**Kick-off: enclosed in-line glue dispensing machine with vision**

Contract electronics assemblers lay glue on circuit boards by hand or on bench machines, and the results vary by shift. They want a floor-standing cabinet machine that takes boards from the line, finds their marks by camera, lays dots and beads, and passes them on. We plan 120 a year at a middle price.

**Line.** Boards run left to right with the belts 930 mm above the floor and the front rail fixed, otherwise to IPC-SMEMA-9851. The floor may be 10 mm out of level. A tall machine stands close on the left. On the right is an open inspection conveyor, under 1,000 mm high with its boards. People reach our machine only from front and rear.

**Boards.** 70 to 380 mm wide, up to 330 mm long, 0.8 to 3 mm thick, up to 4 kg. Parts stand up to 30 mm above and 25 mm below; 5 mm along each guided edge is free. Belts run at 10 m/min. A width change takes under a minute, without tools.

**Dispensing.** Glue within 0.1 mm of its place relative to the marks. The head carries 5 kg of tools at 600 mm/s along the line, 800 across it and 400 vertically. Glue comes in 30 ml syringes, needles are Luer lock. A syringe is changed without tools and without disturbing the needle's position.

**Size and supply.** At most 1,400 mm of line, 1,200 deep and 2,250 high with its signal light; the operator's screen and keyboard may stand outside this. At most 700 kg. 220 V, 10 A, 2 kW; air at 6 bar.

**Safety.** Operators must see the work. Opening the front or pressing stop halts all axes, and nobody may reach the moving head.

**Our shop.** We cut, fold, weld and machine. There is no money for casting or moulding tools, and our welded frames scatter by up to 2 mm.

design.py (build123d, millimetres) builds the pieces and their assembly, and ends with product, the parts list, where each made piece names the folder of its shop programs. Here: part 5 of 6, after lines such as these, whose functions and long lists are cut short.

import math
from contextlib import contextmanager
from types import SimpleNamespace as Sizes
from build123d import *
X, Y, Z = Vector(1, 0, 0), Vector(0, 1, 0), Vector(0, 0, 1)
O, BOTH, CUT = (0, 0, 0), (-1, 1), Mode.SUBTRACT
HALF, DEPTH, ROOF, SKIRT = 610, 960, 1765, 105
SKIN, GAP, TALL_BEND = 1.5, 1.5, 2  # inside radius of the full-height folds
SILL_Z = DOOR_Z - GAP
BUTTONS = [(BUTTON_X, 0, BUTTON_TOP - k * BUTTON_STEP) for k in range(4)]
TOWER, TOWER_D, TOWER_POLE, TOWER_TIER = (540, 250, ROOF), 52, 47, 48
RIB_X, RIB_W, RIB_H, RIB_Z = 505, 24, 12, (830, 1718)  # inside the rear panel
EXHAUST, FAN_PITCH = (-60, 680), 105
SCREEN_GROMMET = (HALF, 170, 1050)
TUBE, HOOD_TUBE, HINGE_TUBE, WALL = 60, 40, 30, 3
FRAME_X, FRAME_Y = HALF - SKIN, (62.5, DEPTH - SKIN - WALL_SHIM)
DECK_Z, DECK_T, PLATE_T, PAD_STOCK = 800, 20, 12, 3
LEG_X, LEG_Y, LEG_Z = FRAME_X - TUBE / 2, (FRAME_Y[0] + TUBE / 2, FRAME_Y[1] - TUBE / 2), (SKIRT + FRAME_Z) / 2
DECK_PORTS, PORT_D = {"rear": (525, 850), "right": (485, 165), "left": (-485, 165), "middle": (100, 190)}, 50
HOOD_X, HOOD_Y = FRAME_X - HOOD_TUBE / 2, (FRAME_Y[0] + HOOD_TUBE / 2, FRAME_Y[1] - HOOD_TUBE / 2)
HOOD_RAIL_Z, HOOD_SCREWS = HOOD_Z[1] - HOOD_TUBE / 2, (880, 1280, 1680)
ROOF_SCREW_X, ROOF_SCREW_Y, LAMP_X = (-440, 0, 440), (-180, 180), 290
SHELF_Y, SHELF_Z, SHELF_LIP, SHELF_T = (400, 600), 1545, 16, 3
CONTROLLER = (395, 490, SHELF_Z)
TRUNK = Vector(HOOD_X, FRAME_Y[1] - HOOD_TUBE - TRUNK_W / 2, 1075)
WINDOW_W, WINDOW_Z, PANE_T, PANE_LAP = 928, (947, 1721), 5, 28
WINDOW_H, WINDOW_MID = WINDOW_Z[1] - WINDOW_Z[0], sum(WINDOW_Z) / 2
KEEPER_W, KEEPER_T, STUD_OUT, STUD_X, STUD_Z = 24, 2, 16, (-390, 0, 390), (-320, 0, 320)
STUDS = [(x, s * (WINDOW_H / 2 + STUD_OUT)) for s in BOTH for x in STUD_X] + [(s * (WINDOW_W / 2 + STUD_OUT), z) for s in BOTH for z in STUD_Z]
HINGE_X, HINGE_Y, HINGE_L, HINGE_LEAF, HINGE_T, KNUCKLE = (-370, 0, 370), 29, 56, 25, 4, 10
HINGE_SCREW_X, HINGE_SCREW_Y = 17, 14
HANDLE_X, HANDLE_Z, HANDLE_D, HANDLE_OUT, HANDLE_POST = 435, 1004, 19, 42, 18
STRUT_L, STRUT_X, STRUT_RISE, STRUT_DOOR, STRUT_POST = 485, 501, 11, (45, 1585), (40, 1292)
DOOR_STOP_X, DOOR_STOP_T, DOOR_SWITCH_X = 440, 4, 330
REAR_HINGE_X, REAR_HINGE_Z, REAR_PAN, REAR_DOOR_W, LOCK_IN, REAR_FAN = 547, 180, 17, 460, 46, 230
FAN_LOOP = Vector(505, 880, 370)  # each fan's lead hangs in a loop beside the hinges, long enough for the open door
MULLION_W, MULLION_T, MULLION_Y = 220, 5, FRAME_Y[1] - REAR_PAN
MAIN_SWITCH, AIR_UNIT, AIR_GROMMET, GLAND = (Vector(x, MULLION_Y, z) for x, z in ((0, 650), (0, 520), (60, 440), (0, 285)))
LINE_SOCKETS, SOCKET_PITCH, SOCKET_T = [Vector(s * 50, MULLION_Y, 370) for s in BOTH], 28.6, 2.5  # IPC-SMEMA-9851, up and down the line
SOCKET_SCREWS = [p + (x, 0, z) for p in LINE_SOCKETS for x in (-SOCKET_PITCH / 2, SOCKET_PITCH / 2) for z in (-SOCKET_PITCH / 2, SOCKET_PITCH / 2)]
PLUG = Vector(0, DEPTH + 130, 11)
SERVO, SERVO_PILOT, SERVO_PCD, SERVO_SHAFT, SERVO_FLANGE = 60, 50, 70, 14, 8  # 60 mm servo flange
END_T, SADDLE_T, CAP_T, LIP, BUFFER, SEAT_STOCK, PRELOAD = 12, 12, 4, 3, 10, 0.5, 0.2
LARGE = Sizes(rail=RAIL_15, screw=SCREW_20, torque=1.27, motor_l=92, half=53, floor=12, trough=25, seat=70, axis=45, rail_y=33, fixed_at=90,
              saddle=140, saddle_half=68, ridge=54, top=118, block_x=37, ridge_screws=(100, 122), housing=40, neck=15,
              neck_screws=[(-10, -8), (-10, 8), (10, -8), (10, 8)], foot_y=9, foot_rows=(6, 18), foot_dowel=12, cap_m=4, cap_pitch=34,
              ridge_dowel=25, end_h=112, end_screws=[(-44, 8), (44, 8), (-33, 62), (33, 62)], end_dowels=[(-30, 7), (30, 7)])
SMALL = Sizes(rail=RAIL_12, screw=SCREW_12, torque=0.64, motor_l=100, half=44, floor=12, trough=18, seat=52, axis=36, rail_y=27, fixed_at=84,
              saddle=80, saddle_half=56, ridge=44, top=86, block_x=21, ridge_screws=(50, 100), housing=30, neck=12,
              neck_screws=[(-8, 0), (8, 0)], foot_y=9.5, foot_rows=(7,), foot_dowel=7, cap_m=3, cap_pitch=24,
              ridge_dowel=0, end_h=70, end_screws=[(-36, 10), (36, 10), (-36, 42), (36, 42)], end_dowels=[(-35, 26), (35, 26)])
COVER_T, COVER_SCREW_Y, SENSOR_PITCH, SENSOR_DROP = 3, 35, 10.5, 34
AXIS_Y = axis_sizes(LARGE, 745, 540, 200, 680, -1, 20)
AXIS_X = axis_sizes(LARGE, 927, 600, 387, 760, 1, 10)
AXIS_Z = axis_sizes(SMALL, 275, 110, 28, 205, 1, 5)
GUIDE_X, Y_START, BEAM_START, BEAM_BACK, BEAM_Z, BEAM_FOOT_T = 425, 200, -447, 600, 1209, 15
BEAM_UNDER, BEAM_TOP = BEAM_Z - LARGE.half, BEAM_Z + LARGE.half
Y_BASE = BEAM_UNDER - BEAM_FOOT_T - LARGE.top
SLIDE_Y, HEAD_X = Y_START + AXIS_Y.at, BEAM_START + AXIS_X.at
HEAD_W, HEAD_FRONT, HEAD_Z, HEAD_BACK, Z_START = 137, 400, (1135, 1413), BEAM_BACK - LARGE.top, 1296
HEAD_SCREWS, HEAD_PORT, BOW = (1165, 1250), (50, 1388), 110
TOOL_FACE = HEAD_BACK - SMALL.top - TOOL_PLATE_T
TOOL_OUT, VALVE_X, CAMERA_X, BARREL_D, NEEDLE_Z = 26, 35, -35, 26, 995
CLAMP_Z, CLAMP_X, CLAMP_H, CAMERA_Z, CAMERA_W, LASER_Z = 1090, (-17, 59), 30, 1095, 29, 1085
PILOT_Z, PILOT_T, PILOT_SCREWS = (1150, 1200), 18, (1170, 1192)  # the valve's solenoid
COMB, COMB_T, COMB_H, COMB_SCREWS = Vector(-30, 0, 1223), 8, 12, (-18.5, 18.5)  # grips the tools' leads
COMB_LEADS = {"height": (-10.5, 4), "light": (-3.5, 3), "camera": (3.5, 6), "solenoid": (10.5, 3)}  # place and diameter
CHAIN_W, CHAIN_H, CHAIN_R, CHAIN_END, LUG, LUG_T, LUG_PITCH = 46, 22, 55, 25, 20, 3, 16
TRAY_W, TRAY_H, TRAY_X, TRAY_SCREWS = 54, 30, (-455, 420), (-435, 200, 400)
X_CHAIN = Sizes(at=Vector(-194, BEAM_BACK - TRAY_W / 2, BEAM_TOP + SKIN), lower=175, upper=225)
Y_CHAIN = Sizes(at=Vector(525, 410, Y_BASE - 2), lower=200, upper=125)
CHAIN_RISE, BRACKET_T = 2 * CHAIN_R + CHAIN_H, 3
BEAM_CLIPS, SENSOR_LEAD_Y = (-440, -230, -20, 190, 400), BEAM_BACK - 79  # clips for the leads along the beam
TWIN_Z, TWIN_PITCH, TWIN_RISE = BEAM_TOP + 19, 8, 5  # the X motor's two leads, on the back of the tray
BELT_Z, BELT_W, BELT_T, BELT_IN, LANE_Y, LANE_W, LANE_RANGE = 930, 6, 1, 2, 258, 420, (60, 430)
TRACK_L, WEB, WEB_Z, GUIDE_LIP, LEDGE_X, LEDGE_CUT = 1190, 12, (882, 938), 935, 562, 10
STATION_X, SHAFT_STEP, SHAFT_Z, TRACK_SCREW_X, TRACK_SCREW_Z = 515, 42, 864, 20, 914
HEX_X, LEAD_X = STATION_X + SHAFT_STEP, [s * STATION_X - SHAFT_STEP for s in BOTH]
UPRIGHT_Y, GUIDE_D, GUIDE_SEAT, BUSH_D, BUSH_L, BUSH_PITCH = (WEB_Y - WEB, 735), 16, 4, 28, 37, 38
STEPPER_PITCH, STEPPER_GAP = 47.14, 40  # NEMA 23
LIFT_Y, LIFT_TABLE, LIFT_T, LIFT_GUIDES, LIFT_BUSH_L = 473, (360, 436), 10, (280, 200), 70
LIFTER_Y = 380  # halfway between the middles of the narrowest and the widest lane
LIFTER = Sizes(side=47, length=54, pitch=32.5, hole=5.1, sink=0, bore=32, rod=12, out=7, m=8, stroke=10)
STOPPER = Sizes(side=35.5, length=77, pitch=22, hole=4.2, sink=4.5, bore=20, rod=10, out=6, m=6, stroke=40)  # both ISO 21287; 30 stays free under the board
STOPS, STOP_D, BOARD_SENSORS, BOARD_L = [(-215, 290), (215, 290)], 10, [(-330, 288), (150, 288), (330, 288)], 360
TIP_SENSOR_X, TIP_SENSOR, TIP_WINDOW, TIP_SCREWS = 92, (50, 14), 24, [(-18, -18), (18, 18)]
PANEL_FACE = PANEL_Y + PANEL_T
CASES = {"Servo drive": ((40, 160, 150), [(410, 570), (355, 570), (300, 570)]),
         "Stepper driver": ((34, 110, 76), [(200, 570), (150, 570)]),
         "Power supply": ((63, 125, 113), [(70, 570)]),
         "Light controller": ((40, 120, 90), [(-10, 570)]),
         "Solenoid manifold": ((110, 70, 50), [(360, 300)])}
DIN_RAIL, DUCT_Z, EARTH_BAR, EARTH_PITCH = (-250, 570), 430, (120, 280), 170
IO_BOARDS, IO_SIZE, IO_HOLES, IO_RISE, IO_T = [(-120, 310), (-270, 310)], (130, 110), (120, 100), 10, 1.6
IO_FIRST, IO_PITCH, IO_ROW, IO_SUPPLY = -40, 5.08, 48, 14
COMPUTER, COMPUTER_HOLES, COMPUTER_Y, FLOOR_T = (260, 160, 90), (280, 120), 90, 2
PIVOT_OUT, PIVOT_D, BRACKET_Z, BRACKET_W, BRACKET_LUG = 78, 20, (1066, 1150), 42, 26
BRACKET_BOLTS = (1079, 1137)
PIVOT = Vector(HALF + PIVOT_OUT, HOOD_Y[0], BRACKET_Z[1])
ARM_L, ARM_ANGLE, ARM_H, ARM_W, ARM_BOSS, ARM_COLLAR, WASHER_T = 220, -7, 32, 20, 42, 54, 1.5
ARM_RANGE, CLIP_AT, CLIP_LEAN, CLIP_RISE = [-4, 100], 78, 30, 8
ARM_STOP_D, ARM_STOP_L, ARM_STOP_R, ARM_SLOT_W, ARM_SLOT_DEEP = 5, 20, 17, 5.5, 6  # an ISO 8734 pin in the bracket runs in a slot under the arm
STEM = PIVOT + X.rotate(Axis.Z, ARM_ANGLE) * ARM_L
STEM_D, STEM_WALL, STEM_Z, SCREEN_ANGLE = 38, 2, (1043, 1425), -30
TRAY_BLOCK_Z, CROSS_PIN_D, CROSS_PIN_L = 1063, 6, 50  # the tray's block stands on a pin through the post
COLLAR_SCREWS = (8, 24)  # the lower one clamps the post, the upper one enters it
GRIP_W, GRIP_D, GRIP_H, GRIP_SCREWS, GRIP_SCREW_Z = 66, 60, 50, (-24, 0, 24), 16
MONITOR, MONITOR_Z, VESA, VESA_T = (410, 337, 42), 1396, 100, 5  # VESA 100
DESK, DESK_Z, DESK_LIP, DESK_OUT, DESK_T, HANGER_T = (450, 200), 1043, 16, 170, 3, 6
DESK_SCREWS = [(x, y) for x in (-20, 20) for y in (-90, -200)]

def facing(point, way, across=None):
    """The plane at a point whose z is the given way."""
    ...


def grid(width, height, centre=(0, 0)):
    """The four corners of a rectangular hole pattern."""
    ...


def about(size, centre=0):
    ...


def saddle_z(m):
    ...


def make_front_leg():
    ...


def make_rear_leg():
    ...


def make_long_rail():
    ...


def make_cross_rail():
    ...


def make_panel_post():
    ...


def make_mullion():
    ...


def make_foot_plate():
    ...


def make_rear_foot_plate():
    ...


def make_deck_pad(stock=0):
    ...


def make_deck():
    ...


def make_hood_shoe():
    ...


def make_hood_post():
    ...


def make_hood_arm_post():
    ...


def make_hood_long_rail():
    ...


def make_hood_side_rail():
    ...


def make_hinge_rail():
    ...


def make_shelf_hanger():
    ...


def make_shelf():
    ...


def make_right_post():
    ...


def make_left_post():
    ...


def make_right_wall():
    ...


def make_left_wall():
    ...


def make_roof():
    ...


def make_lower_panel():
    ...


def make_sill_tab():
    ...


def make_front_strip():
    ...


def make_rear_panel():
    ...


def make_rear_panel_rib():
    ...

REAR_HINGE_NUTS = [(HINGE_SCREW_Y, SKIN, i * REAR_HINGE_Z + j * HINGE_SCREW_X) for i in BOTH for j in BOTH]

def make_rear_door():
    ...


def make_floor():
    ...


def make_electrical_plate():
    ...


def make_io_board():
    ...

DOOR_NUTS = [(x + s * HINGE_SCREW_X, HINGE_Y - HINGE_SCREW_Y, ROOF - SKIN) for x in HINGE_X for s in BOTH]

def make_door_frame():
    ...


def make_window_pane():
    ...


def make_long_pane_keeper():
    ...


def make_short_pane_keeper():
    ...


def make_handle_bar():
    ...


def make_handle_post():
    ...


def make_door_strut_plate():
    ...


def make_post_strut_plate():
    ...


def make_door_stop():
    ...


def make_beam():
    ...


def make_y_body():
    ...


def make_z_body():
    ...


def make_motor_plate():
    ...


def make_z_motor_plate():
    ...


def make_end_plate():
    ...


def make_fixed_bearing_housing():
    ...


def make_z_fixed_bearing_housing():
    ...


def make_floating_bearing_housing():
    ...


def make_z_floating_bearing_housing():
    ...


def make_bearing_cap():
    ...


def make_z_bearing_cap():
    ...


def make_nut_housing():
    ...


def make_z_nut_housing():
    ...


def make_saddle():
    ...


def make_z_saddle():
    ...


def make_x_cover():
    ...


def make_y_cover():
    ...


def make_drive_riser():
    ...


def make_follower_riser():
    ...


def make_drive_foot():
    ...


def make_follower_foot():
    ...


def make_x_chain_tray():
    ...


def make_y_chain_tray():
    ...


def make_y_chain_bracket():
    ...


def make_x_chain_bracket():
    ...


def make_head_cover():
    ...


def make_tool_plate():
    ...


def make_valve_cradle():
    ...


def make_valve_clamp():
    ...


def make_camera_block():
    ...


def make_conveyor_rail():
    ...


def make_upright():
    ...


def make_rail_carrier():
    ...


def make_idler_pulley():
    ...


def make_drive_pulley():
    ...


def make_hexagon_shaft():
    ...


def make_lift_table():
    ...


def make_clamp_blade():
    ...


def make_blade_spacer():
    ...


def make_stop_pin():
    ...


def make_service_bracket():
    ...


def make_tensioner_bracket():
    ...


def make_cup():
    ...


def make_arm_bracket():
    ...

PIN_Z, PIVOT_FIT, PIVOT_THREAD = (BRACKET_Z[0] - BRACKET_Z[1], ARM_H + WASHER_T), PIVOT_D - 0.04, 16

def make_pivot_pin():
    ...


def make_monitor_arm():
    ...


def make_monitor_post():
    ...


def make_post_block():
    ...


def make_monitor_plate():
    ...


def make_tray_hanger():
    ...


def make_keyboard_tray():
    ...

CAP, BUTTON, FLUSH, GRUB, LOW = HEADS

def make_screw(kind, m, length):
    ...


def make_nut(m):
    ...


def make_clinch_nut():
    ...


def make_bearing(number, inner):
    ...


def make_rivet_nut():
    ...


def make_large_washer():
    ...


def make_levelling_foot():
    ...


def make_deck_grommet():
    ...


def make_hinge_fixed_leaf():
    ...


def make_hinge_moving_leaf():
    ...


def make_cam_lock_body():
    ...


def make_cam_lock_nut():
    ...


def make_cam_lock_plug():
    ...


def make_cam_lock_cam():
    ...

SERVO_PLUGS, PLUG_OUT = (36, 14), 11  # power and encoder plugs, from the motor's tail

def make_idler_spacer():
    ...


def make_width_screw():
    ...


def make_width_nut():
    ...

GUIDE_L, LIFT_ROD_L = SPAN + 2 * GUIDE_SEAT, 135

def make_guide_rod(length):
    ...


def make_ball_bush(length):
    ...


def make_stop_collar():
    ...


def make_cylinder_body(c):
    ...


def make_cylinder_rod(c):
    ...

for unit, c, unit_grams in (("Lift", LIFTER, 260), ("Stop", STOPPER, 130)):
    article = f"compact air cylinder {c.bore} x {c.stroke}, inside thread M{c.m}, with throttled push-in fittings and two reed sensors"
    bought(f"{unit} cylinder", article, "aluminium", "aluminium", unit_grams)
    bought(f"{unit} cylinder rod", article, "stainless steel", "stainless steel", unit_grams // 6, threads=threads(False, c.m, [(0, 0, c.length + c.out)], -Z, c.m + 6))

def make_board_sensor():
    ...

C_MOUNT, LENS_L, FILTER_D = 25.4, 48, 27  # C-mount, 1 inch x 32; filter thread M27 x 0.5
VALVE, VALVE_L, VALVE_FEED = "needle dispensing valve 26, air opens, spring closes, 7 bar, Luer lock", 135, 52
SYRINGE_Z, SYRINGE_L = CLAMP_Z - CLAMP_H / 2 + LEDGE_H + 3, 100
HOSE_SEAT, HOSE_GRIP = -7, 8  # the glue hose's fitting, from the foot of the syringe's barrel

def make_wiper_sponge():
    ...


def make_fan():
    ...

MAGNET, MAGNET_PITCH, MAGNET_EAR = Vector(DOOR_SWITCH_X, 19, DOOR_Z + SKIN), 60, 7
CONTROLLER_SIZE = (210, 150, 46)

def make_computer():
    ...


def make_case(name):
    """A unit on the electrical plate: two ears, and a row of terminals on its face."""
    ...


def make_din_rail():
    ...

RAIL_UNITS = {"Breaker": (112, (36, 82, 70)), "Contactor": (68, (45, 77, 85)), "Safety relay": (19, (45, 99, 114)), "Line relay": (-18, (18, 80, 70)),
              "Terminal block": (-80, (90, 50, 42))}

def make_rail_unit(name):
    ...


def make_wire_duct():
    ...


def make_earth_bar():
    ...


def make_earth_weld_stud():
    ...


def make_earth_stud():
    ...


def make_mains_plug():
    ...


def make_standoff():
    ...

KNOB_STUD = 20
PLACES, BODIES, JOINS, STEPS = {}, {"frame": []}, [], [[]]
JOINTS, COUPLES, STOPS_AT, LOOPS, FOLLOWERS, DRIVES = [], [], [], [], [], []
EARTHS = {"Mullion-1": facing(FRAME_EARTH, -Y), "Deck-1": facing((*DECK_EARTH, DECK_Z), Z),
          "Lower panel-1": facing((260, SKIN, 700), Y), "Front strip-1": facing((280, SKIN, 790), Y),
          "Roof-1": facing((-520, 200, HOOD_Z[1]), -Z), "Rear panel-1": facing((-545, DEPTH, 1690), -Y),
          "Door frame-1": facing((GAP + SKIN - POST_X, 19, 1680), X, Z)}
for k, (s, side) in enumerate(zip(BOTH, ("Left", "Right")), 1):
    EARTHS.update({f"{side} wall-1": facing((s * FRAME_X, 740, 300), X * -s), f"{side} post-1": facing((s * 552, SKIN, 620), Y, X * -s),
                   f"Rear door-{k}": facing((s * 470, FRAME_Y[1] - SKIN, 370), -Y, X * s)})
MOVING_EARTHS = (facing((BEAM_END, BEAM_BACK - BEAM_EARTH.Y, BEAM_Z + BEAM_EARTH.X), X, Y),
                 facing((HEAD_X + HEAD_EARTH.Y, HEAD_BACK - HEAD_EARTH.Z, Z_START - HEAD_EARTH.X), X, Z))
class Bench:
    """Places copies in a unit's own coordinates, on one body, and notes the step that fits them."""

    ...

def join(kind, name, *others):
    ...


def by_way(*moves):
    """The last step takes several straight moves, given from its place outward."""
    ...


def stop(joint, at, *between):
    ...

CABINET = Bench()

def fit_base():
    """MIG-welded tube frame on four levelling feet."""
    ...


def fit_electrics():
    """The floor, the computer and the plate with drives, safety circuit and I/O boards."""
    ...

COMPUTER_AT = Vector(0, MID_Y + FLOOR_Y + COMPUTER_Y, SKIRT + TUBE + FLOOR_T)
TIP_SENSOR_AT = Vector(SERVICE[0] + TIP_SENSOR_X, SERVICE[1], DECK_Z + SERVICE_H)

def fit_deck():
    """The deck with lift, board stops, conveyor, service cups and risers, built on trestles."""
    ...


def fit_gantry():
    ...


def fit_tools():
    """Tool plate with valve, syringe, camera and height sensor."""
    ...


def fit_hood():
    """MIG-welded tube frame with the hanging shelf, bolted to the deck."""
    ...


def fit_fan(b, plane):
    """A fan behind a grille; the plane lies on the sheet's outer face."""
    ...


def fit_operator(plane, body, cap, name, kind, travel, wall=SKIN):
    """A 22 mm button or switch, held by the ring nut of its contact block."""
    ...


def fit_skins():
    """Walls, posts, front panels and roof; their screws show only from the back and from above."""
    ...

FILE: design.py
def fit_services():
    """Main switch, mains gland, air unit and the two line sockets on the mullion."""
    b, inside = CABINET, Y * -MULLION_T
    fit_operator(facing(MAIN_SWITCH, Y), "Main switch body", "Main switch knob", "main switch", "hinge", 90, MULLION_T)
    b.put("Cable gland", facing(GLAND, Y), Y)
    b.put("Panel nut", facing(GLAND + inside, -Y), -Y, 10)
    b.put("Mullion grommet", facing(AIR_GROMMET, Y), Y, snap=["Mullion-1"])
    b.put("Air unit", facing(AIR_UNIT, Z, Y), Y)
    b.screws(BUTTON, 5, 12, [AIR_UNIT + inside + X * d for d in about(28)], -Y)
    b.put_all("Line socket", [facing(p, Y) for p in LINE_SOCKETS], Y)
    b.screws(CAP, 3, 8, [p + Y * SOCKET_T for p in SOCKET_SCREWS], Y)


def fit_rear_panel():
    with CABINET.group("rear panel", Y, 60):
        panel = CABINET.earth(CABINET.put("Rear panel", (0, DEPTH, 0)))
        for x in about(2 * RIB_X):
            CABINET.put("Rear panel rib", (x, DEPTH, RIB_Z[0]), -Y, weld=[panel])
    CABINET.screws(BUTTON, 5, 20, [(s * HOOD_X, DEPTH + SKIN, z) for s in BOTH for z in HOOD_SCREWS], Y)


OPERATORS = [("Emergency stop body", "Emergency stop head", "emergency stop", "slide", 5), ("Button bezel", "Start button", "start", "slide", 4),
             ("Button bezel", "Reset button", "reset", "slide", 4), ("Key switch body", "Key", "key", "hinge", 90)]


def fit_hinge(plane, door):
    """A hinge screwed to its door; gives the points for the screws of its fixed leaf."""
    b = Bench("frame", plane)
    b.step([b.place("Hinge fixed leaf"), b.on(door).place("Hinge moving leaf")], Z)
    b.on(door).screws(FLUSH, 5, 10, [(s * HINGE_SCREW_X, -HINGE_SCREW_Y, HINGE_T) for s in BOTH], Z)
    return [b.point((s * HINGE_SCREW_X, HINGE_SCREW_Y, HINGE_T)) for s in BOTH]


def door_opening():
    """The angle at which the gas springs reach their full length."""
    pin = Vector(HINGE_Y, ROOF + KNUCKLE / 2)
    a, c = Vector(*STRUT_DOOR) - pin, Vector(*STRUT_POST) - pin
    wide = math.degrees(math.acos((a.length ** 2 + c.length ** 2 - STRUT_L ** 2) / (2 * a.length * c.length)))
    return math.floor(100 * (wide + a.get_angle(c))) / 100


def fit_window_door():
    b, door, inside = CABINET, CABINET.on("door"), SKIN + PANE_T
    with b.group("window door", -Y, 100):
        frame = door.earth(door.put("Door frame"))
        for s in BOTH:
            door.put("Door strut plate", facing((s * STRUT_X, *STRUT_DOOR), X * s), Y, weld=[frame])
        for stud in door.put_all("Weld stud", [facing((x, SKIN, WINDOW_MID + z), Y) for x, z in STUDS], Y):
            join("weld", stud, frame)  # stud welding
        ears = [MAGNET + X * x for x in about(MAGNET_PITCH)]
        join("weld", frame, *door.put_all("Weld stud", [facing(p, Z) for p in ears], Y))
        door.put("Door magnet", MAGNET)
        by_way(Z * 20, Y * 60)
        door.nuts(4, [p + Z * MAGNET_EAR for p in ears], Z)
        door.put("Window pane", facing((0, inside, WINDOW_MID), -Y), Y)
        door.put_all("Long pane keeper", [facing((0, inside, z), Y) for z in about(WINDOW_H + 2 * STUD_OUT, WINDOW_MID)], Y)
        door.put_all("Short pane keeper", [facing((x, inside, WINDOW_MID), Y, Z) for x in about(WINDOW_W + 2 * STUD_OUT)], Y)
        door.nuts(4, [(x, inside + KEEPER_T, WINDOW_MID + z) for x, z in STUDS], Y)
        with b.group("handle", -Y, 60):
            door.put("Handle bar", facing((0, SKIN - HANDLE_OUT, HANDLE_Z), X))
            for s in BOTH:
                door.put("Handle post", facing((s * HANDLE_X, SKIN - HANDLE_OUT, HANDLE_Z), X * -s), X * s)
        door.put_all("Large washer", [facing((s * HANDLE_X, inside, HANDLE_Z), Y) for s in BOTH], Y)
        door.screws(BUTTON, 6, 16, [(s * HANDLE_X, inside + 1.6, HANDLE_Z) for s in BOTH], Y)
        door.clinch(frame, DOOR_NUTS, -Z)
        points = [p for x in HINGE_X for p in fit_hinge(facing((x, HINGE_Y, ROOF), Z), "door")]
    b.screws(FLUSH, 5, 16, points, Z)
    b.joint("door", "hinge", "door", (0, HINGE_Y, ROOF + KNUCKLE / 2), -X, range=[0, door_opening()], holds_by=["Gas spring tube-1", "Gas spring rod-1"])
    stop("door", 0, "Long pane keeper-1", "Door buffer-1")
    stop("door", door_opening(), "Gas spring tube-1", "Gas spring rod-1")
    for s, side in zip(BOTH, ("left", "right")):  # past centre when shut, the springs hold the door on its buffers
        inward = X * -s
        top, foot = Vector(s * STRUT_X, *STRUT_DOOR), Vector(s * STRUT_X, *STRUT_POST)
        line, rise, tube, piston = (top - foot).normalized(), inward * STRUT_RISE, f"{side} spring tube", f"{side} spring rod"
        way_in = inward * 40, Y * 150, X * (522 - s * 455), Z * -70, Y * 900  # from the open back; the studs go in first, with thread lock, and the sockets snap on
        b.put("Stud washer", facing(foot, -inward))
        by_way(*way_in)
        b.step([b.place("Gas spring stud", facing(foot, inward)), b.on(piston).place("Gas spring rod", facing(foot + rise, inward, line)),
                b.on(tube).place("Gas spring tube", facing(top + rise, inward, -line)), door.place("Gas spring stud", facing(top, inward))], inward)
        by_way(*way_in)
        b.joint(f"{side} spring swing", "hinge", piston, foot + rise, X, range=[-1, 25.5])
        b.on(piston).joint(f"{side} spring", "slide", tube, foot + rise + line * 40, line, range=[-1, round(STRUT_L - (top - foot).length, 2)])
        LOOPS.append({"between": [tube, "door"], "at": list(top + rise), "axis": list(X)})


def fit_rear_doors():
    """Two doors with fans and cam locks close the electrical bay."""
    for s, side in zip(BOTH, ("left", "right")):
        name, lock = f"{side} rear door", f"{side} cam lock"
        b = Bench(name, facing((s * REAR_HINGE_X, FRAME_Y[1], LEG_Z), Z * s, X * -s))
        with b.group(name, -Y, 80):
            b.clinch(b.earth(b.put("Rear door")), REAR_HINGE_NUTS, Y)
            fit_fan(b, facing((REAR_FAN, 0, 0), -Y))
            seat = facing((REAR_DOOR_W - LOCK_IN, 0, 0), -Y)
            pair = b.step([b.place("Cam lock body", seat), b.on(lock).place("Cam lock plug", seat)], -Y)
            b.put("Cam lock nut", facing(seat.origin + Y * SKIN, Y), Y)
            points = [p for z in about(2 * REAR_HINGE_Z, LEG_Z) for p in fit_hinge(facing((s * REAR_HINGE_X, FRAME_Y[1], z), Y, Z * s), name)]
        CABINET.screws(FLUSH, 5, 16, points, Y)
        b.on(lock).put("Cam lock cam", seat, Y, 10)
        b.joint(lock, "hinge", lock, seat.origin, Y, range=[0, 90], holds_by=pair)
        CABINET.joint(name, "hinge", name, (s * REAR_HINGE_X, FRAME_Y[1] + KNUCKLE / 2, LEG_Z + REAR_HINGE_Z), Z * -s, range=[0, 180], after={lock: 90}, holds_by="hand")


ARM = Bench("arm", facing(PIVOT + Z * WASHER_T, Z, X.rotate(Axis.Z, ARM_ANGLE)))
STATION = Bench("arm", facing((STEM.X, STEM.Y, 0), Z, X.rotate(Axis.Z, SCREEN_ANGLE)))
CLIP = facing((CLIP_AT, ARM_W / 2, ARM_H / 2), Y, -X.rotate(Axis.Y, CLIP_LEAN))


def fit_monitor_arm():
    b, arm = CABINET, ARM
    with b.group("arm bracket", X, 60):
        bracket = b.put("Arm bracket", PIVOT)
        pin = b.put("Arm stop pin", PIVOT + (-ARM_STOP_R, 0, WASHER_T + ARM_SLOT_DEEP - 1 - ARM_STOP_L), press=[bracket])
    b.screws(CAP, 8, 16, [(FRAME_X - WALL, HOOD_Y[0], z) for z in BRACKET_BOLTS], -X)
    by_way(X * -200, Y * -200)
    b.put("Pivot pin", PIVOT, Z, 100)
    b.screws(GRUB, 6, 8, [(PIVOT.X + PIVOT_D / 2 + 8 - 0.02, PIVOT.Y, z) for z in BRACKET_BOLTS], X)
    b.put("Thrust washer", PIVOT)
    with arm.group("link", Z, 60):
        link = arm.put("Monitor arm")
        for s in BOTH:
            arm.put("Pivot bush", facing((0, 0, (ARM_H + s) / 2), Z * s), Z * s, press=[link])
    spring = b.put("Friction spring", PIVOT + Z * PIN_Z[1])
    b.put("Pivot cap", PIVOT + Z * PIN_Z[1])
    b.screws(BUTTON, 8, 16, [PIVOT + Z * (PIN_Z[1] + 6)], Z, pivot=True)
    b.joint("arm", "hinge", "arm", PIVOT + Z * ARM_H / 2, Z, range=ARM_RANGE, holds_by=[spring, link])
    for end in ARM_RANGE:
        stop("arm", end, link, pin)
    b = STATION
    arm.put("Cable clip", CLIP, Y, glue=[link])
    stem = Bench("arm", facing((STEM.X, STEM.Y, 0), Z, arm.way(X)))
    post = stem.put("Monitor post", (0, 0, STEM_Z[0]), Z, 150)
    for s, z in zip(BOTH, STEM_Z):
        b.put("Tube cap", facing((0, 0, z), Z * s), Z * s, press=[post])
    for z, length in zip(COLLAR_SCREWS, (8, 12)):
        arm.screws(GRUB, 6, length, [(ARM_L, ARM_COLLAR / 2, z)], Y)
    low, front = TRAY_BLOCK_Z + GRIP_H / 2, -GRIP_D / 2
    with b.group("keyboard tray", -Z, 80):
        b.put("Post block", (0, 0, low))
        b.put("Tray hanger", (0, 0, DESK_Z), -Y)
        b.screws(BUTTON, 5, 12, [(x, front - HANGER_T, low + GRIP_SCREW_Z) for x in GRIP_SCREWS], -Y)
        tray = b.put("Keyboard tray", (0, -DESK_OUT, DESK_Z))
        b.screws(BUTTON, 4, 8, [(x, y, DESK_Z + DESK_T) for x, y in DESK_SCREWS], Z)
    stem.put("Cross pin", facing((0, -CROSS_PIN_L / 2, TRAY_BLOCK_Z - CROSS_PIN_D / 2), Y), Y, press=[post])
    with b.group("monitor", Z, 100):
        b.put("Post block", (0, 0, MONITOR_Z))
        b.put("Monitor plate", facing((0, front, MONITOR_Z), -Y), -Y)
        b.screws(FLUSH, 5, 12, [(x, front - VESA_T, MONITOR_Z + GRIP_SCREW_Z) for x in GRIP_SCREWS], -Y)
        b.step([b.place(name, facing((0, front - VESA_T, MONITOR_Z), -Y)) for name in ("Monitor", "Monitor screen")], -Y)
        b.screws(BUTTON, 4, 10, [(x, front, z) for x, z in grid(VESA, VESA, (0, MONITOR_Z))], Y)
    b.put_all("Star knob", [facing((-STEM_D / 2 - KNOB_STUD, 0, z), -X) for z in (low, MONITOR_Z)], -X, 25)
    b.put("Keyboard", (-40, -DESK_OUT - 15, DESK_Z + DESK_T), Z, 30, rests=[tray])
    b.put("Mouse", (170, -DESK_OUT - 10, DESK_Z + DESK_T), Z, 30, rests=[tray])


def fit_work():
    start = Vector(STOPS[0][0] - STOP_D / 2 - BOARD_L / 2 - 1, LANE_Y + LANE_W / 2, BELT_Z)
    CABINET.on("board").put("Work board", start, -X, BOARD_L + 50)
    CABINET.joint("feed", "slide", "board", start, X, range=[0, 1200], comes_out=True, lifts_off=True, holds_by="load")  # the belts carry it by friction


for fit in (fit_base, fit_services, fit_electrics, fit_rear_doors, fit_deck, fit_gantry, fit_tools, fit_hood, fit_skins, fit_monitor_arm, fit_window_door, fit_rear_panel, fit_work):
    fit()



CABLES, LEAD_BLACK, LEAD_GREY, HOSE, EARTH = [], "black rubber", "grey plastic", "#c9d2da plastic", "#8fbf2a plastic"


def run(body, *corners, radius=25):
    """Points along straight legs with rounded corners."""
    p = [Vector(c) for c in corners]
    points = []
    for k, (a, b) in enumerate(zip(p, p[1:])):
        ends = (k > 0) + (k < len(p) - 2)
        way, cut = (b - a).normalized(), min(radius, 0.9 * (b - a).length / max(ends, 1))
        points += [[body, list(a + way * cut * (k > 0)), list(way)], [body, list(b - way * cut * (k < len(p) - 2)), list(way)]]
    return points


def via(body, point, way):
    return [[body, list(point), list(Vector(way).normalized())]]


def cable(d, finish, *runs):
    CABLES.append({"d": d, "finish": finish, "through": sum(runs, [])})


def socket(name, k=0, up=0):
    """A terminal on the face of a unit on the electrical plate."""
    (_, _, deep), places = CASES[name]
    return Vector(places[k][0], PANEL_FACE + deep + 8, places[k][1] + up)


def rail_socket(name, up=0):
    x, (_, _, deep) = RAIL_UNITS[name]
    return Vector(DIN_RAIL[0] + x, PANEL_FACE + deep, DIN_RAIL[1] + up)


def io_socket(row, k, board=0):
    """A terminal of an I/O board: inputs in row 1, outputs in row -1."""
    x, z = IO_BOARDS[board]
    return Vector(x - IO_FIRST - k * IO_PITCH, PANEL_FACE + IO_RISE + IO_T + 10, z + row * IO_ROW)


def earth_socket(k):
    return Vector(EARTH_BAR[0] + 6.5 * (k - 11.5), PANEL_FACE + 10, EARTH_BAR[1])


def computer_socket(x):
    return COMPUTER_AT + Vector(x, -COMPUTER[1] / 2, 50)


def to_deck(start, port, dx, dy):
    """Corners from a socket, over the electrical plate, to the underside of a grommet in the deck."""
    x, y, back, high = DECK_PORTS[port][0] + dx, DECK_PORTS[port][1] + dy, 765 + dx + dy / 2, 697
    return [start, (start.X, back, start.Z), (start.X, back, high), (x, back, high), (x, y, high)]


def lane(k):
    """Where cable k lies in the chains: across, and from the outer face."""
    return (-16, -9.5, -4, 1, 6, 10.5, 16)[k % 7], 7.2 + k // 7 * 7.6


def from_shelf(k):
    """Corners from port k on the back of the dispense controller, down through the trunking."""
    x, z, (dx, dy) = CONTROLLER[0] - 55 + 25 * k, SHELF_Z + 12 + 6 * k, ((-7, 5), (4, 5), (-7, -5), (0, -5), (7, -5))[k]
    down = TRUNK + (dx, dy, -45)
    return [Vector(x, CONTROLLER[1] + CONTROLLER_SIZE[1] / 2, z), Vector(x, down.Y, z), Vector(down.X, down.Y, z), down]


def to_beam(k, start, ready=False):
    """From the bay, or from the corners given, through the Y chain and over the beam's right end."""
    side, deep = lane(k)
    x, y, low, high = Y_CHAIN.at.X + side, DECK_PORTS["rear"][1] + deep - 11, Y_CHAIN.at.Z + deep, Y_CHAIN.at.Z + CHAIN_RISE - deep
    last = Vector(start[-1])
    rise = [] if ready else [(last.X, y, last.Z), (x, y, last.Z)]
    return (run("frame", *start, *rise, (x, y, low), (x, Y_CHAIN.at.Y, low)),
            [(x, Y_CHAIN.at.Y, high), (x, 605 - deep, high), (x, X_CHAIN.at.Y + side, BEAM_TOP + 40 + deep)])


def to_head(k, start, ready=False):
    """On through the X chain."""
    (side, deep), (frame, beam) = lane(k), to_beam(k, start, ready)
    y, low, high = X_CHAIN.at.Y + side, X_CHAIN.at.Z + deep, X_CHAIN.at.Z + CHAIN_RISE - deep
    return frame + run("beam", *beam, (440, y, BEAM_TOP + 40 + deep), (350, y, low), (X_CHAIN.at.X, y, low)), Vector(X_CHAIN.at.X, y, high)

def wire_gantry():
    plugs = [z - LARGE.motor_l - END_T for z in SERVO_PLUGS]
    plug_top, sensor_tail = SERVO / 2 + PLUG_OUT, saddle_z(LARGE) - SENSOR_DROP - 5
    for n, (u, up) in enumerate(zip(plugs, (-50, 20))):  # power, then encoder
        y, z = Y_START + u, Y_BASE + LARGE.axis
        cable(6, LEAD_BLACK, run("frame", *to_deck(socket("Servo drive", 2, up), "right", 12, -4 - 8 * n), (497, 161 - 8 * n, 900), (497, y, z), (GUIDE_X + plug_top, y, z)))
        frame, beam = to_beam(6 + 7 * n, [socket("Servo drive", 0, up)])
        x, y, z = BEAM_START + u, BEAM_BACK + TWIN_RISE, about(TWIN_PITCH, TWIN_Z)[n]
        cable(6, LEAD_BLACK, frame, run("beam", *beam, (450, y, z), (TRAY_X[0] - 30, y, z), (x, BEAM_BACK - LARGE.axis, z), (x, BEAM_BACK - LARGE.axis, BEAM_Z + plug_top)))
        chain, p = to_head(7 * (1 - n), [socket("Servo drive", 1, up + 12)])
        x, z = HEAD_X + plug_top - 6, Z_START + END_T + SMALL.motor_l - SERVO_PLUGS[n] - 5 * n
        cable(6, LEAD_BLACK, chain, run("head", p, (x, p.Y, p.Z), (x, HEAD_BACK + 8, 1370 + 8 * n)), via("head", (x, HEAD_BACK - SMALL.axis + 12, z), (0, -1, 0.5 * n)))

    x, z = GUIDE_X + LARGE.half + 9, Y_BASE + sensor_tail
    for k, u in enumerate(AXIS_Y.sensors):
        cable(3, LEAD_GREY, run("frame", *to_deck(socket("Servo drive", 2, 50 + 5 * k), "right", 2, 17 - 4 * k), (x, 182 - 4 * k, z - 20 - 4 * k),
                                (x, Y_START + u, z - 20 - 4 * k), (x, Y_START + u, z), radius=15))
    frame, beam = to_beam(10, [socket("Servo drive", 0, 55)])
    y, z = SENSOR_LEAD_Y, BEAM_TOP + CLIP_RISE
    near, home, far = (BEAM_START + u for u in AXIS_X.sensors)
    cable(4, LEAD_BLACK, frame, run("beam", *beam, (450, y, z), (far + 9, y, z)))
    cable(4, LEAD_BLACK, run("beam", (far - 9, y, z), (home + 9, y, z)))
    cable(3, LEAD_BLACK, run("beam", (home - 9, y, z), (near + 9, y, z)))
    chain, p = to_head(3, [socket("Servo drive", 1, 62)])
    x, y = HEAD_X + SMALL.half + 9, HEAD_BACK - 45
    near, home, far = (Z_START - u for u in AXIS_Z.sensors)
    cable(4, LEAD_BLACK, chain, run("head", p, (x + 8, p.Y, p.Z), (x, y, 1335), (x, y, near + 9)))
    cable(3, LEAD_BLACK, run("head", (x, y, near - 9), (x, y, home + 9)))
    cable(3, LEAD_BLACK, run("head", (x, y, home - 9), (x, y, far + 9)))


def wire_tools():
    """Four leads and two air hoses leave the head's top corner and sweep down to the tool plate, in a bow that is long enough for the whole Z stroke."""
    plate, lan, serial = Vector(HEAD_X, TOOL_FACE, 0), computer_socket(100), computer_socket(80)

    def bow(k, start, dx, dz, end, ready=False):
        chain, p = to_head(k, start, ready)
        x, z = HEAD_X + HEAD_PORT[0] + dx, HEAD_PORT[1] + dz
        inside = run("head", p, (x, p.Y, p.Z), (x, HEAD_BACK, z - 16), (x, HEAD_FRONT + 35, z), (x, HEAD_FRONT - 3, z), radius=20)
        return (chain + inside + via("tool plate", (x - 4, HEAD_FRONT - 0.7 * BOW - dz, z - 6), (-0.2, -1, -0.6))
                + via("tool plate", ((x + end.X) / 2 - 8, HEAD_FRONT - BOW - dz, (z + end.Z) / 2), (-0.6, 0.3, -1)))

    def on_plate(*corners, radius=20):
        return run("tool plate", *[plate + c for c in corners], radius=radius)

    def lead(name, k, start, dx, dz, *corners, ready=False):
        x, d = COMB_LEADS[name]
        grip = COMB + (x, -d / 2, COMB_H)
        cable(d, LEAD_BLACK, bow(k, start, dx, dz, plate + grip, ready), on_plate(grip, grip - Z * 38, *corners, radius=3 * d + 2))

    light = CAMERA_Z - LENS_L - 6
    lead("camera", 1, [lan, lan - Y * 50, lan + (0, -50, 160)], -2, 5, (CAMERA_X, -TOOL_OUT, CAMERA_Z + 78), (CAMERA_X, -TOOL_OUT, CAMERA_Z + 54))
    lead("height", 4, [serial, serial - Y * 50, serial + (0, -50, 160)], -7, 0, (-70, -6, 1170), (-70, -6, LASER_Z + 22))
    lead("light", 8, [socket("Light controller", 0, -20)], -4, -5, (-60, -TOOL_OUT, 1180), (-80, -TOOL_OUT, 1100), (-80, -TOOL_OUT, light), (CAMERA_X - 25, -TOOL_OUT, light))
    lead("solenoid", 11, from_shelf(4), 0, -2, (VALVE_X - 7, -4, COMB.Z + COMB_H - 38), ready=True)
    for k, port, dz, end in ((9, 2, -4, (0, -TOOL_OUT, SYRINGE_Z + SYRINGE_L + 8)), (2, 3, 3, (VALVE_X, -PILOT_T / 2 - 3, PILOT_Z[1] + 8))):
        cable(4, HOSE, bow(k, from_shelf(port), 5, dz, plate + end, True), via("tool plate", plate + end, -Z))
    outlet, inlet = Vector(VALVE_X, -PILOT_T - 8, PILOT_Z[0] + 7), Vector(VALVE_X, -TOOL_OUT - 22, NEEDLE_Z + 116)
    cable(4, HOSE, on_plate(outlet, (VALVE_X, inlet.Y - 20, outlet.Z), inlet - Y * 20, inlet))
    cable(3, HOSE, on_plate((0, -TOOL_OUT, SYRINGE_Z + HOSE_SEAT - HOSE_GRIP), (0, -TOOL_OUT, NEEDLE_Z + VALVE_FEED), (VALVE_X - 18, -TOOL_OUT, NEEDLE_Z + VALVE_FEED), radius=14))


def wire_chains():
    for chain, way, fixed, moving in ((Y_CHAIN, Y, "frame", "beam"), (X_CHAIN, X, "beam", "head")):
        for side in about(CHAIN_W - CHAIN_H - 2):
            low = chain.at + Z.cross(way) * side + Z * (CHAIN_H / 2)
            high = low + Z * 2 * CHAIN_R
            cable(CHAIN_H - 4, "black plastic", run(fixed, low + way * (chain.lower - CHAIN_END), low), run(moving, high, high + way * (chain.upper - CHAIN_END)))


def wire_deck():
    for k, (port, x) in enumerate((("right", HEX_X), ("left", LEAD_X[0]))):
        plug, hole = Vector(x, UPRIGHT_Y[0] - WEB - STEPPER_GAP - 48, SHAFT_Z + 36), Vector(*DECK_PORTS[port]) + Vector(2, -15, 945)
        cable(6, LEAD_GREY, run("frame", *to_deck(socket("Stepper driver", k), port, 2, -15), hole, plug + Z * 45, plug))
    port_x, port_y = DECK_PORTS["middle"]
    for k, (x, y) in enumerate(BOARD_SENSORS):
        dx, z = 8 * (k - 1), DECK_Z + 22
        cable(3, LEAD_GREY, run("frame", *to_deck(io_socket(1, k), "middle", dx, 14), (port_x + dx, port_y + 14, z), (port_x + dx, 245, z), (x, 245, z), (x, y - 6, z), radius=12))
    for k, ((x, y), c) in enumerate(((STOPS[0], STOPPER), ((0, LIFTER_Y), LIFTER), (STOPS[1], STOPPER))):
        for n, z in enumerate((DECK_Z + 8, DECK_Z + c.length - 8)):
            dx, dy, start = 10 * (k - 1), -8 * n, socket("Solenoid manifold", 0, 20 * n - 10) + X * (24 * k + 8 * n - 30)
            cable(4, HOSE, run("frame", *to_deck(start, "middle", dx, dy), (port_x + dx, port_y + dy, DECK_Z + 32 + 8 * n), (x, y - 75, z), (x, y - c.side / 2 - 12, z), radius=18))
        dx, z, reed = 8 * (k - 1), DECK_Z + 15, x + c.side / 2 + 3
        cable(3, LEAD_GREY, run("frame", *to_deck(io_socket(1, k + (k > 1), 1), "middle", dx, 7), (port_x + dx, port_y + 7, z), (reed + 20, 235, z), (reed + 20, y - 5, z),
                                (reed, y - 5, z), radius=12))
    end = TIP_SENSOR_AT + Vector(TIP_SENSOR[0], 0, TIP_SENSOR[1]) / 2
    cable(3, LEAD_GREY, run("frame", *to_deck(io_socket(1, 4, 1), "middle", 0, -16), (port_x, port_y - 16, DECK_Z + 20), (end.X + 25, end.Y, DECK_Z + 20), end + X * 25, end, radius=14))


def wire_cabinet():
    def up_the_wall(start, dx, dy):
        x, y = DECK_PORTS["right"][0] + dx, DECK_PORTS["right"][1] + dy
        return [*to_deck(start, "right", dx, dy), (x, y, 975), (598, 215 + dy, 975)], 215 + dy

    corners, y = up_the_wall(io_socket(-1, 0), -12, 8)
    cable(5, LEAD_GREY, run("frame", *corners, (598, y, 1700), (*TOWER[:2], 1700), Vector(TOWER) - Z * 14))
    corners, y = up_the_wall(io_socket(-1, 7), -12, -8)
    cable(4, LEAD_GREY, run("frame", *corners, (598, y, 1714), (550, y, 1714), (550, HOOD_Y[0], 1714), (LAMP_X - 15, HOOD_Y[0], 1714)))
    corners, y = up_the_wall(rail_socket("Terminal block"), -12, 0)
    cable(4, LEAD_GREY, run("frame", *corners, (598, y, 1708), (598, EXHAUST[1], 1708), (500, EXHAUST[1], 1708), (400, EXHAUST[1], 1752), (EXHAUST[0] + 60, EXHAUST[1], 1752)))
    for k, (d, finish, start, dx) in enumerate(((4, LEAD_GREY, io_socket(-1, 6), -5), (6, HOSE, socket("Solenoid manifold") + X * 42, 5))):
        below, above = to_deck(start, "rear", dx, 15), from_shelf(k)[::-1]
        cable(d, finish, run("frame", *below, (*below[-1][:2], DECK_Z + 100), *above))
    ends = [(0, rail_socket("Safety relay")), (1, io_socket(1, 3)), (2, rail_socket("Safety relay", -12)), (3, io_socket(1, 5)), (1, io_socket(-1, 2, 1)), (2, io_socket(-1, 3, 1))]
    for k, (button, start) in enumerate(ends):  # contacts, then the two lamps: down the inside of the right post
        (x, _, z), down = BUTTONS[button], 518 + 5 * k
        cable(4, LEAD_GREY, run("frame", start, (start.X, 720 + 5 * k, start.Z), (start.X, 720 + 5 * k, 675), (down, 720 + 5 * k, 675), (down, 34, 675),
                                (down, 34, z - 50), (x, 34, z - 50), (x, 34, z - 19), radius=14))
    start = rail_socket("Safety relay", 20)
    cable(4, LEAD_GREY, run("frame", start, (start.X, 712, start.Z), (start.X, 712, 695), (DOOR_SWITCH_X, 712, 695), (DOOR_SWITCH_X, 42, 695), (DOOR_SWITCH_X, 42, SILL_Z - SKIN - 13)))
    video, (_, y, z) = computer_socket(60), SCREEN_GROMMET
    power, turn = rail_socket("Terminal block") + X * 35, video - Y * 60
    for d, start in ((8, [video, turn]), (4, [power, (power.X, turn.Y, power.Z), (power.X, turn.Y, turn.Z)])):  # the monitor's two leads share a sleeve
        cable(d, LEAD_BLACK, run("frame", *start, (484, turn.Y, turn.Z), (484, 165, turn.Z), (484, 165, 980), (560, y, 980), (560, y, z), (HALF + 50, y, z), radius=30),
              via("arm", ARM.point(CLIP.origin + Y * CLIP_RISE), ARM.way(CLIP.y_dir)), via("arm", STATION.point((-92, -52, 1259)), STATION.way((0.3, 0, 1))))


def wire_supply():
    def unit(name, k=0):
        """The face of a unit that looks at the duct."""
        if name in RAIL_UNITS:
            return DIN_RAIL[0] + RAIL_UNITS[name][0], DIN_RAIL[1] - RAIL_UNITS[name][1][1] / 2
        (_, tall, _), (x, z) = CASES[name][0], CASES[name][1][k]
        return x, z + math.copysign(tall / 2, DUCT_Z - z)

    links = [("Breaker", unit("Power supply")), ("Power supply", unit("Terminal block")), ("Safety relay", unit("Contactor")),
             *[("Breaker", unit("Servo drive", k)) for k in range(3)], *[("Contactor", unit("Stepper driver", k)) for k in range(2)], ("Contactor", unit("Servo drive", 1)),
             ("Terminal block", unit("Safety relay")), ("Terminal block", unit("Light controller")), ("Contactor", unit("Solenoid manifold"))]
    for k, (name, (x, z)) in enumerate(links):
        (u, v), y, level = unit(name), PANEL_FACE + 15 + 7 * (k % 4), DUCT_Z - 8 + 6 * (k // 4)
        a, b = 40 * round(u / 40), 40 * round(x / 40)
        cable(4, LEAD_GREY, via("frame", (u, y, v), -Z), run("frame", (a, y, DUCT_Z + 25), (a, y, level), (b, y, level), (b, y, DUCT_Z + math.copysign(25, z - DUCT_Z)), radius=12),
              via("frame", (x, y, z), Z * (z - DUCT_Z)))

    def across(d, finish, a, b, y):
        cable(d, finish, run("frame", a, (a.X, y, a.Z), (b.X, y, b.Z), b))

    for k in range(2):
        across(4, LEAD_GREY, rail_socket("Terminal block", -5 * k) + X * 20, io_socket(1, IO_SUPPLY, k), 620)
        across(5, LEAD_GREY, io_socket(0, 4, k), computer_socket(-70 - 15 * k), 650)
        line = LINE_SOCKETS[k] - Y * 14
        across(3, LEAD_GREY, io_socket(-1, k, 1), rail_socket("Line relay", -8 - 8 * k), 640 + 5 * k)
        across(4, LEAD_GREY, rail_socket("Line relay", 8 + 8 * k), line + Z * 5, 780 + 6 * k)
        across(4, LEAD_GREY, io_socket(1, 6 + k, 1), line - Z * 5, 792 + 6 * k)
    across(3, LEAD_GREY, rail_socket("Terminal block", -5) + X * 28, computer_socket(84), 665)  # the height sensor's supply joins its lead at the RS-485 plug
    across(5, LEAD_GREY, io_socket(-1, 4), socket("Solenoid manifold", 0, -20), 630)
    across(6, LEAD_BLACK, rail_socket("Breaker", -15), computer_socket(-100), 660)
    across(4, LEAD_GREY, rail_socket("Safety relay", 10), io_socket(1, 4), 680)
    across(4, LEAD_GREY, socket("Light controller", 0, -40), computer_socket(-55), 675)
    for k in range(3):
        across(4, LEAD_GREY, rail_socket("Terminal block") + X * (5 + 5 * k), socket("Servo drive", k, 5), 722 + 5 * k)
        across(5, LEAD_GREY, rail_socket("Safety relay", 28) + X * (8 * k - 8), socket("Servo drive", k, 40), 738 + 6 * k)  # stop input and both STO channels
        a, b = socket("Servo drive", k, -15), computer_socket(-40 + 20 * k)
        cable(5, LEAD_GREY, run("frame", a, a + Y * 40, (a.X, a.Y + 40, 400 - 8 * k), (b.X, b.Y - 40, 400 - 8 * k), b - Y * 40, b))
    for k in range(2):
        across(4, LEAD_GREY, socket("Stepper driver", k, -30), computer_socket(20 + 15 * k), 670)
    switch, breaker, bar = MAIN_SWITCH - Y * 33, rail_socket("Breaker", 15), earth_socket(23)
    cord = [PLUG, PLUG - Y * 70, (PLUG.X, PLUG.Y - 70, GLAND.Z), GLAND - Y * 70]
    cable(10, LEAD_BLACK, run("frame", *cord, (switch.X, GLAND.Y - 70, 450), switch - Z * 90, switch - Z * 19, radius=35))
    cable(7, LEAD_BLACK, run("frame", switch - X * 14, (breaker.X, switch.Y, switch.Z), (breaker.X, 760, breaker.Z), breaker))
    cable(3, EARTH, run("frame", *cord, (bar.X, 740, bar.Z), bar, radius=35))  # the cord's earth core
    for s, side in zip(BOTH, ("left", "right")):  # one fan blows in, the other out
        start, x, y = rail_socket("Terminal block") + X * (s * 5 - 25), s * FAN_LOOP.X, FRAME_Y[1] - 22
        cable(4, LEAD_GREY, run("frame", start, (start.X, 800, start.Z), (s * 480, 800, start.Z), (s * 480, FAN_LOOP.Y, 500), (x, FAN_LOOP.Y, FAN_LOOP.Z)),
              run(f"{side} rear door", (x, y, FAN_LOOP.Z), (x, y, LEG_Z), (s * (REAR_HINGE_X - REAR_FAN + 60), y, LEG_Z)))
    air, hole, manifold = AIR_UNIT + (40, 22, 0), AIR_GROMMET, socket("Solenoid manifold", 0, -20) + X * 40
    cable(6, HOSE, run("frame", air, air + X * 30, hole + Y * 60, hole - Y * 90, (manifold.X, 700, manifold.Z), manifold))
    gauge, hole, end = air + (-18, 0, 13), hole + Z * 6, io_socket(1, 6)
    cable(3, LEAD_GREY, run("frame", gauge, gauge + X * 45, hole + Y * 45, hole - Y * 120, (end.X, 700, end.Z), end))


def wire_earth():
    """One lead from the bar to each stud, and to each unit that takes mains."""
    for k, (name, stud) in enumerate(EARTHS.items()):
        bar, lug = earth_socket(k), stud.from_local_coords((14, 0, 5.5))
        near, body = lug + stud.z_dir * 32, next(body for body, names in BODIES.items() if name in names)
        if lug.Z > DECK_Z:  # through the deck's left port, and up the left wall
            way = to_deck(bar, "left", 4 * k - 14, 6)
            x, y, _ = way[-1]
            way += [(x, y, near.Z)] if name == "Deck-1" else [(x, y, 975), (-598, 190 + 4 * k, 975), (-598, 190 + 4 * k, 1690), (-598, min(max(near.Y, 140), 870), 1690)]
            way += [(near.X, 120, near.Z)] * (body == "door")
        elif lug.Y < FRAME_Y[0]:  # over the electrical plate to the front
            high = min(lug.Z, 700)
            way = [bar, (bar.X, 735, bar.Z), (bar.X, 735, high), (lug.X, 735, high), *[(lug.X, near.Y, high)] * (high < lug.Z)]
        elif body == "frame":
            way = [bar, (bar.X, 754, bar.Z)]
        else:
            way = [bar, (bar.X, 810, bar.Z), (lug.X, 810, 320), (lug.X, 870, 340)]
        ends = [run("frame", *way, near, lug)] if body == "frame" else [run("frame", *way), run(body, near, lug)]
        cable(3, EARTH, *ends)
    terminals = [*[socket("Servo drive", k, -65) for k in range(3)], socket("Power supply", 0, -45), computer_socket(-115)]
    for k, end in enumerate(terminals):
        bar, y = earth_socket(len(EARTHS) + k), 715 + 4 * k if end.Z > DUCT_Z else 600
        cable(3, EARTH, run("frame", bar, (bar.X, y, bar.Z), (end.X, y, end.Z), end))
    (on_beam, on_head), bars = (stud.from_local_coords((18, 0, 5)) for stud in MOVING_EARTHS), [earth_socket(k) for k in (20, 21)]
    frame, (turn, corner, _) = to_beam(12, bars[:1])
    cable(3, EARTH, frame, run("beam", turn, corner, (*corner[:2], on_beam.Z), on_beam + Y * 25, on_beam))
    chain, p = to_head(5, bars[1:])
    cable(3, EARTH, chain, run("head", p, (on_head.X, p.Y, p.Z), (on_head.X, on_head.Y, 1355), on_head))


for wire in (wire_gantry, wire_tools, wire_chains, wire_deck, wire_cabinet, wire_supply, wire_earth):
    wire()


def copies(name, piece):
    return [place * piece for place in PLACES[name]]


if __name__ == "__main__":
    assembly = Compound(children=[
        *copies("Front leg", make_front_leg()),  # Front leg
        *copies("Long rail", make_long_rail()),  # Long rail
        *copies("Cross rail", make_cross_rail()),  # Cross rail
        *copies("Rear leg", make_rear_leg()),  # Rear leg
        *copies("Panel post", make_panel_post()),  # Panel post
        *copies("Mullion", make_mullion()),  # Mullion
        *copies("Deck pad", make_deck_pad()),  # Deck pad
        *copies("Foot plate", make_foot_plate()),  # Foot plate
        *copies("Rear foot plate", make_rear_foot_plate()),  # Rear foot plate
        *copies("Floor", make_floor()),  # Floor
        *copies("Electrical plate", make_electrical_plate()),  # Electrical plate
        *copies("IO board", make_io_board()),  # IO board
        *copies("Rear door", make_rear_door()),  # Rear door
        *copies("Deck", make_deck()),  # Deck
        *copies("Lift table", make_lift_table()),  # Lift table
        *copies("Stop pin", make_stop_pin()),  # Stop pin
        *copies("Service bracket", make_service_bracket()),  # Service bracket
        *copies("Cup", make_cup()),  # Cup
        *copies("Conveyor rail", make_conveyor_rail()),  # Conveyor rail
        *copies("Idler pulley", make_idler_pulley()),  # Idler pulley
        *copies("Clamp blade", make_clamp_blade()),  # Clamp blade
        *copies("Upright", make_upright()),  # Upright
        *copies("Hexagon shaft", make_hexagon_shaft()),  # Hexagon shaft
        *copies("Drive pulley", make_drive_pulley()),  # Drive pulley
        *copies("Rail carrier", make_rail_carrier()),  # Rail carrier
        *copies("Follower riser", make_follower_riser()),  # Follower riser
        *copies("Drive riser", make_drive_riser()),  # Drive riser
        *copies("Y chain tray", make_y_chain_tray()),  # Y chain tray
        *copies("Y body", make_y_body()),  # Y body
        *copies("Nut housing", make_nut_housing()),  # Nut housing
        *copies("Fixed bearing housing", make_fixed_bearing_housing()),  # Fixed bearing housing
        *copies("Bearing cap", make_bearing_cap()),  # Bearing cap
        *copies("Floating bearing housing", make_floating_bearing_housing()),  # Floating bearing housing
        *copies("Saddle", make_saddle()),  # Saddle
        *copies("Motor plate", make_motor_plate()),  # Motor plate
        *copies("End plate", make_end_plate()),  # End plate
        *copies("Y cover", make_y_cover()),  # Y cover
        *copies("Follower foot", make_follower_foot()),  # Follower foot
        *copies("Beam", make_beam()),  # Beam
        *copies("X cover", make_x_cover()),  # X cover
        *copies("Drive foot", make_drive_foot()),  # Drive foot
        *copies("Z body", make_z_body()),  # Z body
        *copies("Z nut housing", make_z_nut_housing()),  # Z nut housing
        *copies("Z fixed bearing housing", make_z_fixed_bearing_housing()),  # Z fixed bearing housing
        *copies("Z bearing cap", make_z_bearing_cap()),  # Z bearing cap
        *copies("Z floating bearing housing", make_z_floating_bearing_housing()),  # Z floating bearing housing
        *copies("Z saddle", make_z_saddle()),  # Z saddle
        *copies("Z motor plate", make_z_motor_plate()),  # Z motor plate
        *copies("X chain bracket", make_x_chain_bracket()),  # X chain bracket
        *copies("X chain tray", make_x_chain_tray()),  # X chain tray
        *copies("Y chain bracket", make_y_chain_bracket()),  # Y chain bracket
        *copies("Head cover", make_head_cover()),  # Head cover
        *copies("Tool plate", make_tool_plate()),  # Tool plate
        *copies("Valve cradle", make_valve_cradle()),  # Valve cradle
        *copies("Valve clamp", make_valve_clamp()),  # Valve clamp
        *copies("Camera block", make_camera_block()),  # Camera block
        *copies("Hood post", make_hood_post()),  # Hood post
        *copies("Hood long rail", make_hood_long_rail()),  # Hood long rail
        *copies("Hood arm post", make_hood_arm_post()),  # Hood arm post
        *copies("Hood side rail", make_hood_side_rail()),  # Hood side rail
        *copies("Hood shoe", make_hood_shoe()),  # Hood shoe
        *copies("Hinge rail", make_hinge_rail()),  # Hinge rail
        *copies("Shelf hanger", make_shelf_hanger()),  # Shelf hanger
        *copies("Shelf", make_shelf()),  # Shelf
        *copies("Left wall", make_left_wall()),  # Left wall
        *copies("Right wall", make_right_wall()),  # Right wall
        *copies("Left post", make_left_post()),  # Left post
        *copies("Post strut plate", make_post_strut_plate()),  # Post strut plate
        *copies("Right post", make_right_post()),  # Right post
        *copies("Lower panel", make_lower_panel()),  # Lower panel
        *copies("Front strip", make_front_strip()),  # Front strip
        *copies("Door stop", make_door_stop()),  # Door stop
        *copies("Roof", make_roof()),  # Roof
        *copies("Arm bracket", make_arm_bracket()),  # Arm bracket
        *copies("Pivot pin", make_pivot_pin()),  # Pivot pin
        *copies("Monitor arm", make_monitor_arm()),  # Monitor arm
        *copies("Monitor post", make_monitor_post()),  # Monitor post
        *copies("Post block", make_post_block()),  # Post block
        *copies("Tray hanger", make_tray_hanger()),  # Tray hanger
        *copies("Keyboard tray", make_keyboard_tray()),  # Keyboard tray
        *copies("Monitor plate", make_monitor_plate()),  # Monitor plate
        *copies("Door frame", make_door_frame()),  # Door frame
        *copies("Door strut plate", make_door_strut_plate()),  # Door strut plate
        *copies("Window pane", make_window_pane()),  # Window pane
        *copies("Long pane keeper", make_long_pane_keeper()),  # Long pane keeper
        *copies("Short pane keeper", make_short_pane_keeper()),  # Short pane keeper
        *copies("Handle bar", make_handle_bar()),  # Handle bar
        *copies("Handle post", make_handle_post()),  # Handle post
        *copies("Rear panel", make_rear_panel()),  # Rear panel
        *copies("Rear panel rib", make_rear_panel_rib()),  # Rear panel rib
        *copies("Tensioner bracket", make_tensioner_bracket()),  # Tensioner bracket
        *copies("Sill tab", make_sill_tab()),  # Sill tab
        *copies("Rivet nut", make_rivet_nut()),  # Rivet nut
        *copies("Levelling foot", make_levelling_foot()),  # Levelling foot
        *copies("Nut M16", make_nut(16)),  # Nut M16
        *copies("Clinch nut", make_clinch_nut()),  # Clinch nut
        *copies("Servo drive", make_case("Servo drive")),  # Servo drive
        *copies("Stepper driver", make_case("Stepper driver")),  # Stepper driver
        *copies("Power supply", make_case("Power supply")),  # Power supply
        *copies("Light controller", make_case("Light controller")),  # Light controller
        *copies("Solenoid manifold", make_case("Solenoid manifold")),  # Solenoid manifold
        *copies("Earth bar", make_earth_bar()),  # Earth bar
        *copies("DIN rail", make_din_rail()),  # DIN rail
        *copies("Breaker", make_rail_unit("Breaker")),  # Breaker
        *copies("Contactor", make_rail_unit("Contactor")),  # Contactor
        *copies("Safety relay", make_rail_unit("Safety relay")),  # Safety relay
        *copies("Terminal block", make_rail_unit("Terminal block")),  # Terminal block
        *copies("Wire duct", make_wire_duct()),  # Wire duct
        *copies("Standoff", make_standoff()),  # Standoff
        *copies("Earth stud", make_earth_stud()),  # Earth stud
        *copies("Mains plug", make_mains_plug()),  # Mains plug
        *copies("Computer", make_computer()),  # Computer
        *copies("Earth weld stud", make_earth_weld_stud()),  # Earth weld stud
        *copies("Fan", make_fan()),  # Fan
        *copies("Nut M4", make_nut(4)),  # Nut M4
        *copies("Cam lock body", make_cam_lock_body()),  # Cam lock body
        *copies("Cam lock plug", make_cam_lock_plug()),  # Cam lock plug
        *copies("Cam lock nut", make_cam_lock_nut()),  # Cam lock nut
        *copies("Hinge fixed leaf", make_hinge_fixed_leaf()),  # Hinge fixed leaf
        *copies("Hinge moving leaf", make_hinge_moving_leaf()),  # Hinge moving leaf
        *copies("Cam lock cam", make_cam_lock_cam()),  # Cam lock cam
        *copies("Deck grommet", make_deck_grommet()),  # Deck grommet
        *copies("Board sensor", make_board_sensor()),  # Board sensor
        *copies("Lift cylinder", make_cylinder_body(LIFTER)),  # Lift cylinder
        *copies("Lift cylinder rod", make_cylinder_rod(LIFTER)),  # Lift cylinder rod
        *copies("Ball bush", make_ball_bush(BUSH_L)),  # Ball bush
        *copies("Long ball bush", make_ball_bush(LIFT_BUSH_L)),  # Long ball bush
        *copies("Lift guide", make_guide_rod(LIFT_ROD_L)),  # Lift guide
        *copies("Stop cylinder", make_cylinder_body(STOPPER)),  # Stop cylinder
        *copies("Stop cylinder rod", make_cylinder_rod(STOPPER)),  # Stop cylinder rod
        *copies("Wiper sponge", make_wiper_sponge()),  # Wiper sponge
        *copies("Idler spacer", make_idler_spacer()),  # Idler spacer
        *copies("Bearing 625 inner", make_bearing("625", inner=True)),  # Bearing 625 inner
        *copies("Bearing 625 outer", make_bearing("625", inner=False)),  # Bearing 625 outer
        *copies("Blade spacer", make_blade_spacer()),  # Blade spacer
        *copies("Blade screw, thread lock", make_screw(BUTTON, 5, 20)),  # Blade screw, thread lock
        *copies("Bearing 608 inner", make_bearing("608", inner=True)),  # Bearing 608 inner
        *copies("Bearing 608 outer", make_bearing("608", inner=False)),  # Bearing 608 outer
        *copies("Width guide", make_guide_rod(GUIDE_L)),  # Width guide
        *copies("Width screw", make_width_screw()),  # Width screw
        *copies("Stop collar", make_stop_collar()),  # Stop collar
        *copies("Width nut", make_width_nut()),  # Width nut
        *copies("Bearing 6902 inner", make_bearing("6902", inner=True)),  # Bearing 6902 inner
        *copies("Bearing 6902 outer", make_bearing("6902", inner=False)),  # Bearing 6902 outer
        *copies("Large washer", make_large_washer()),  # Large washer
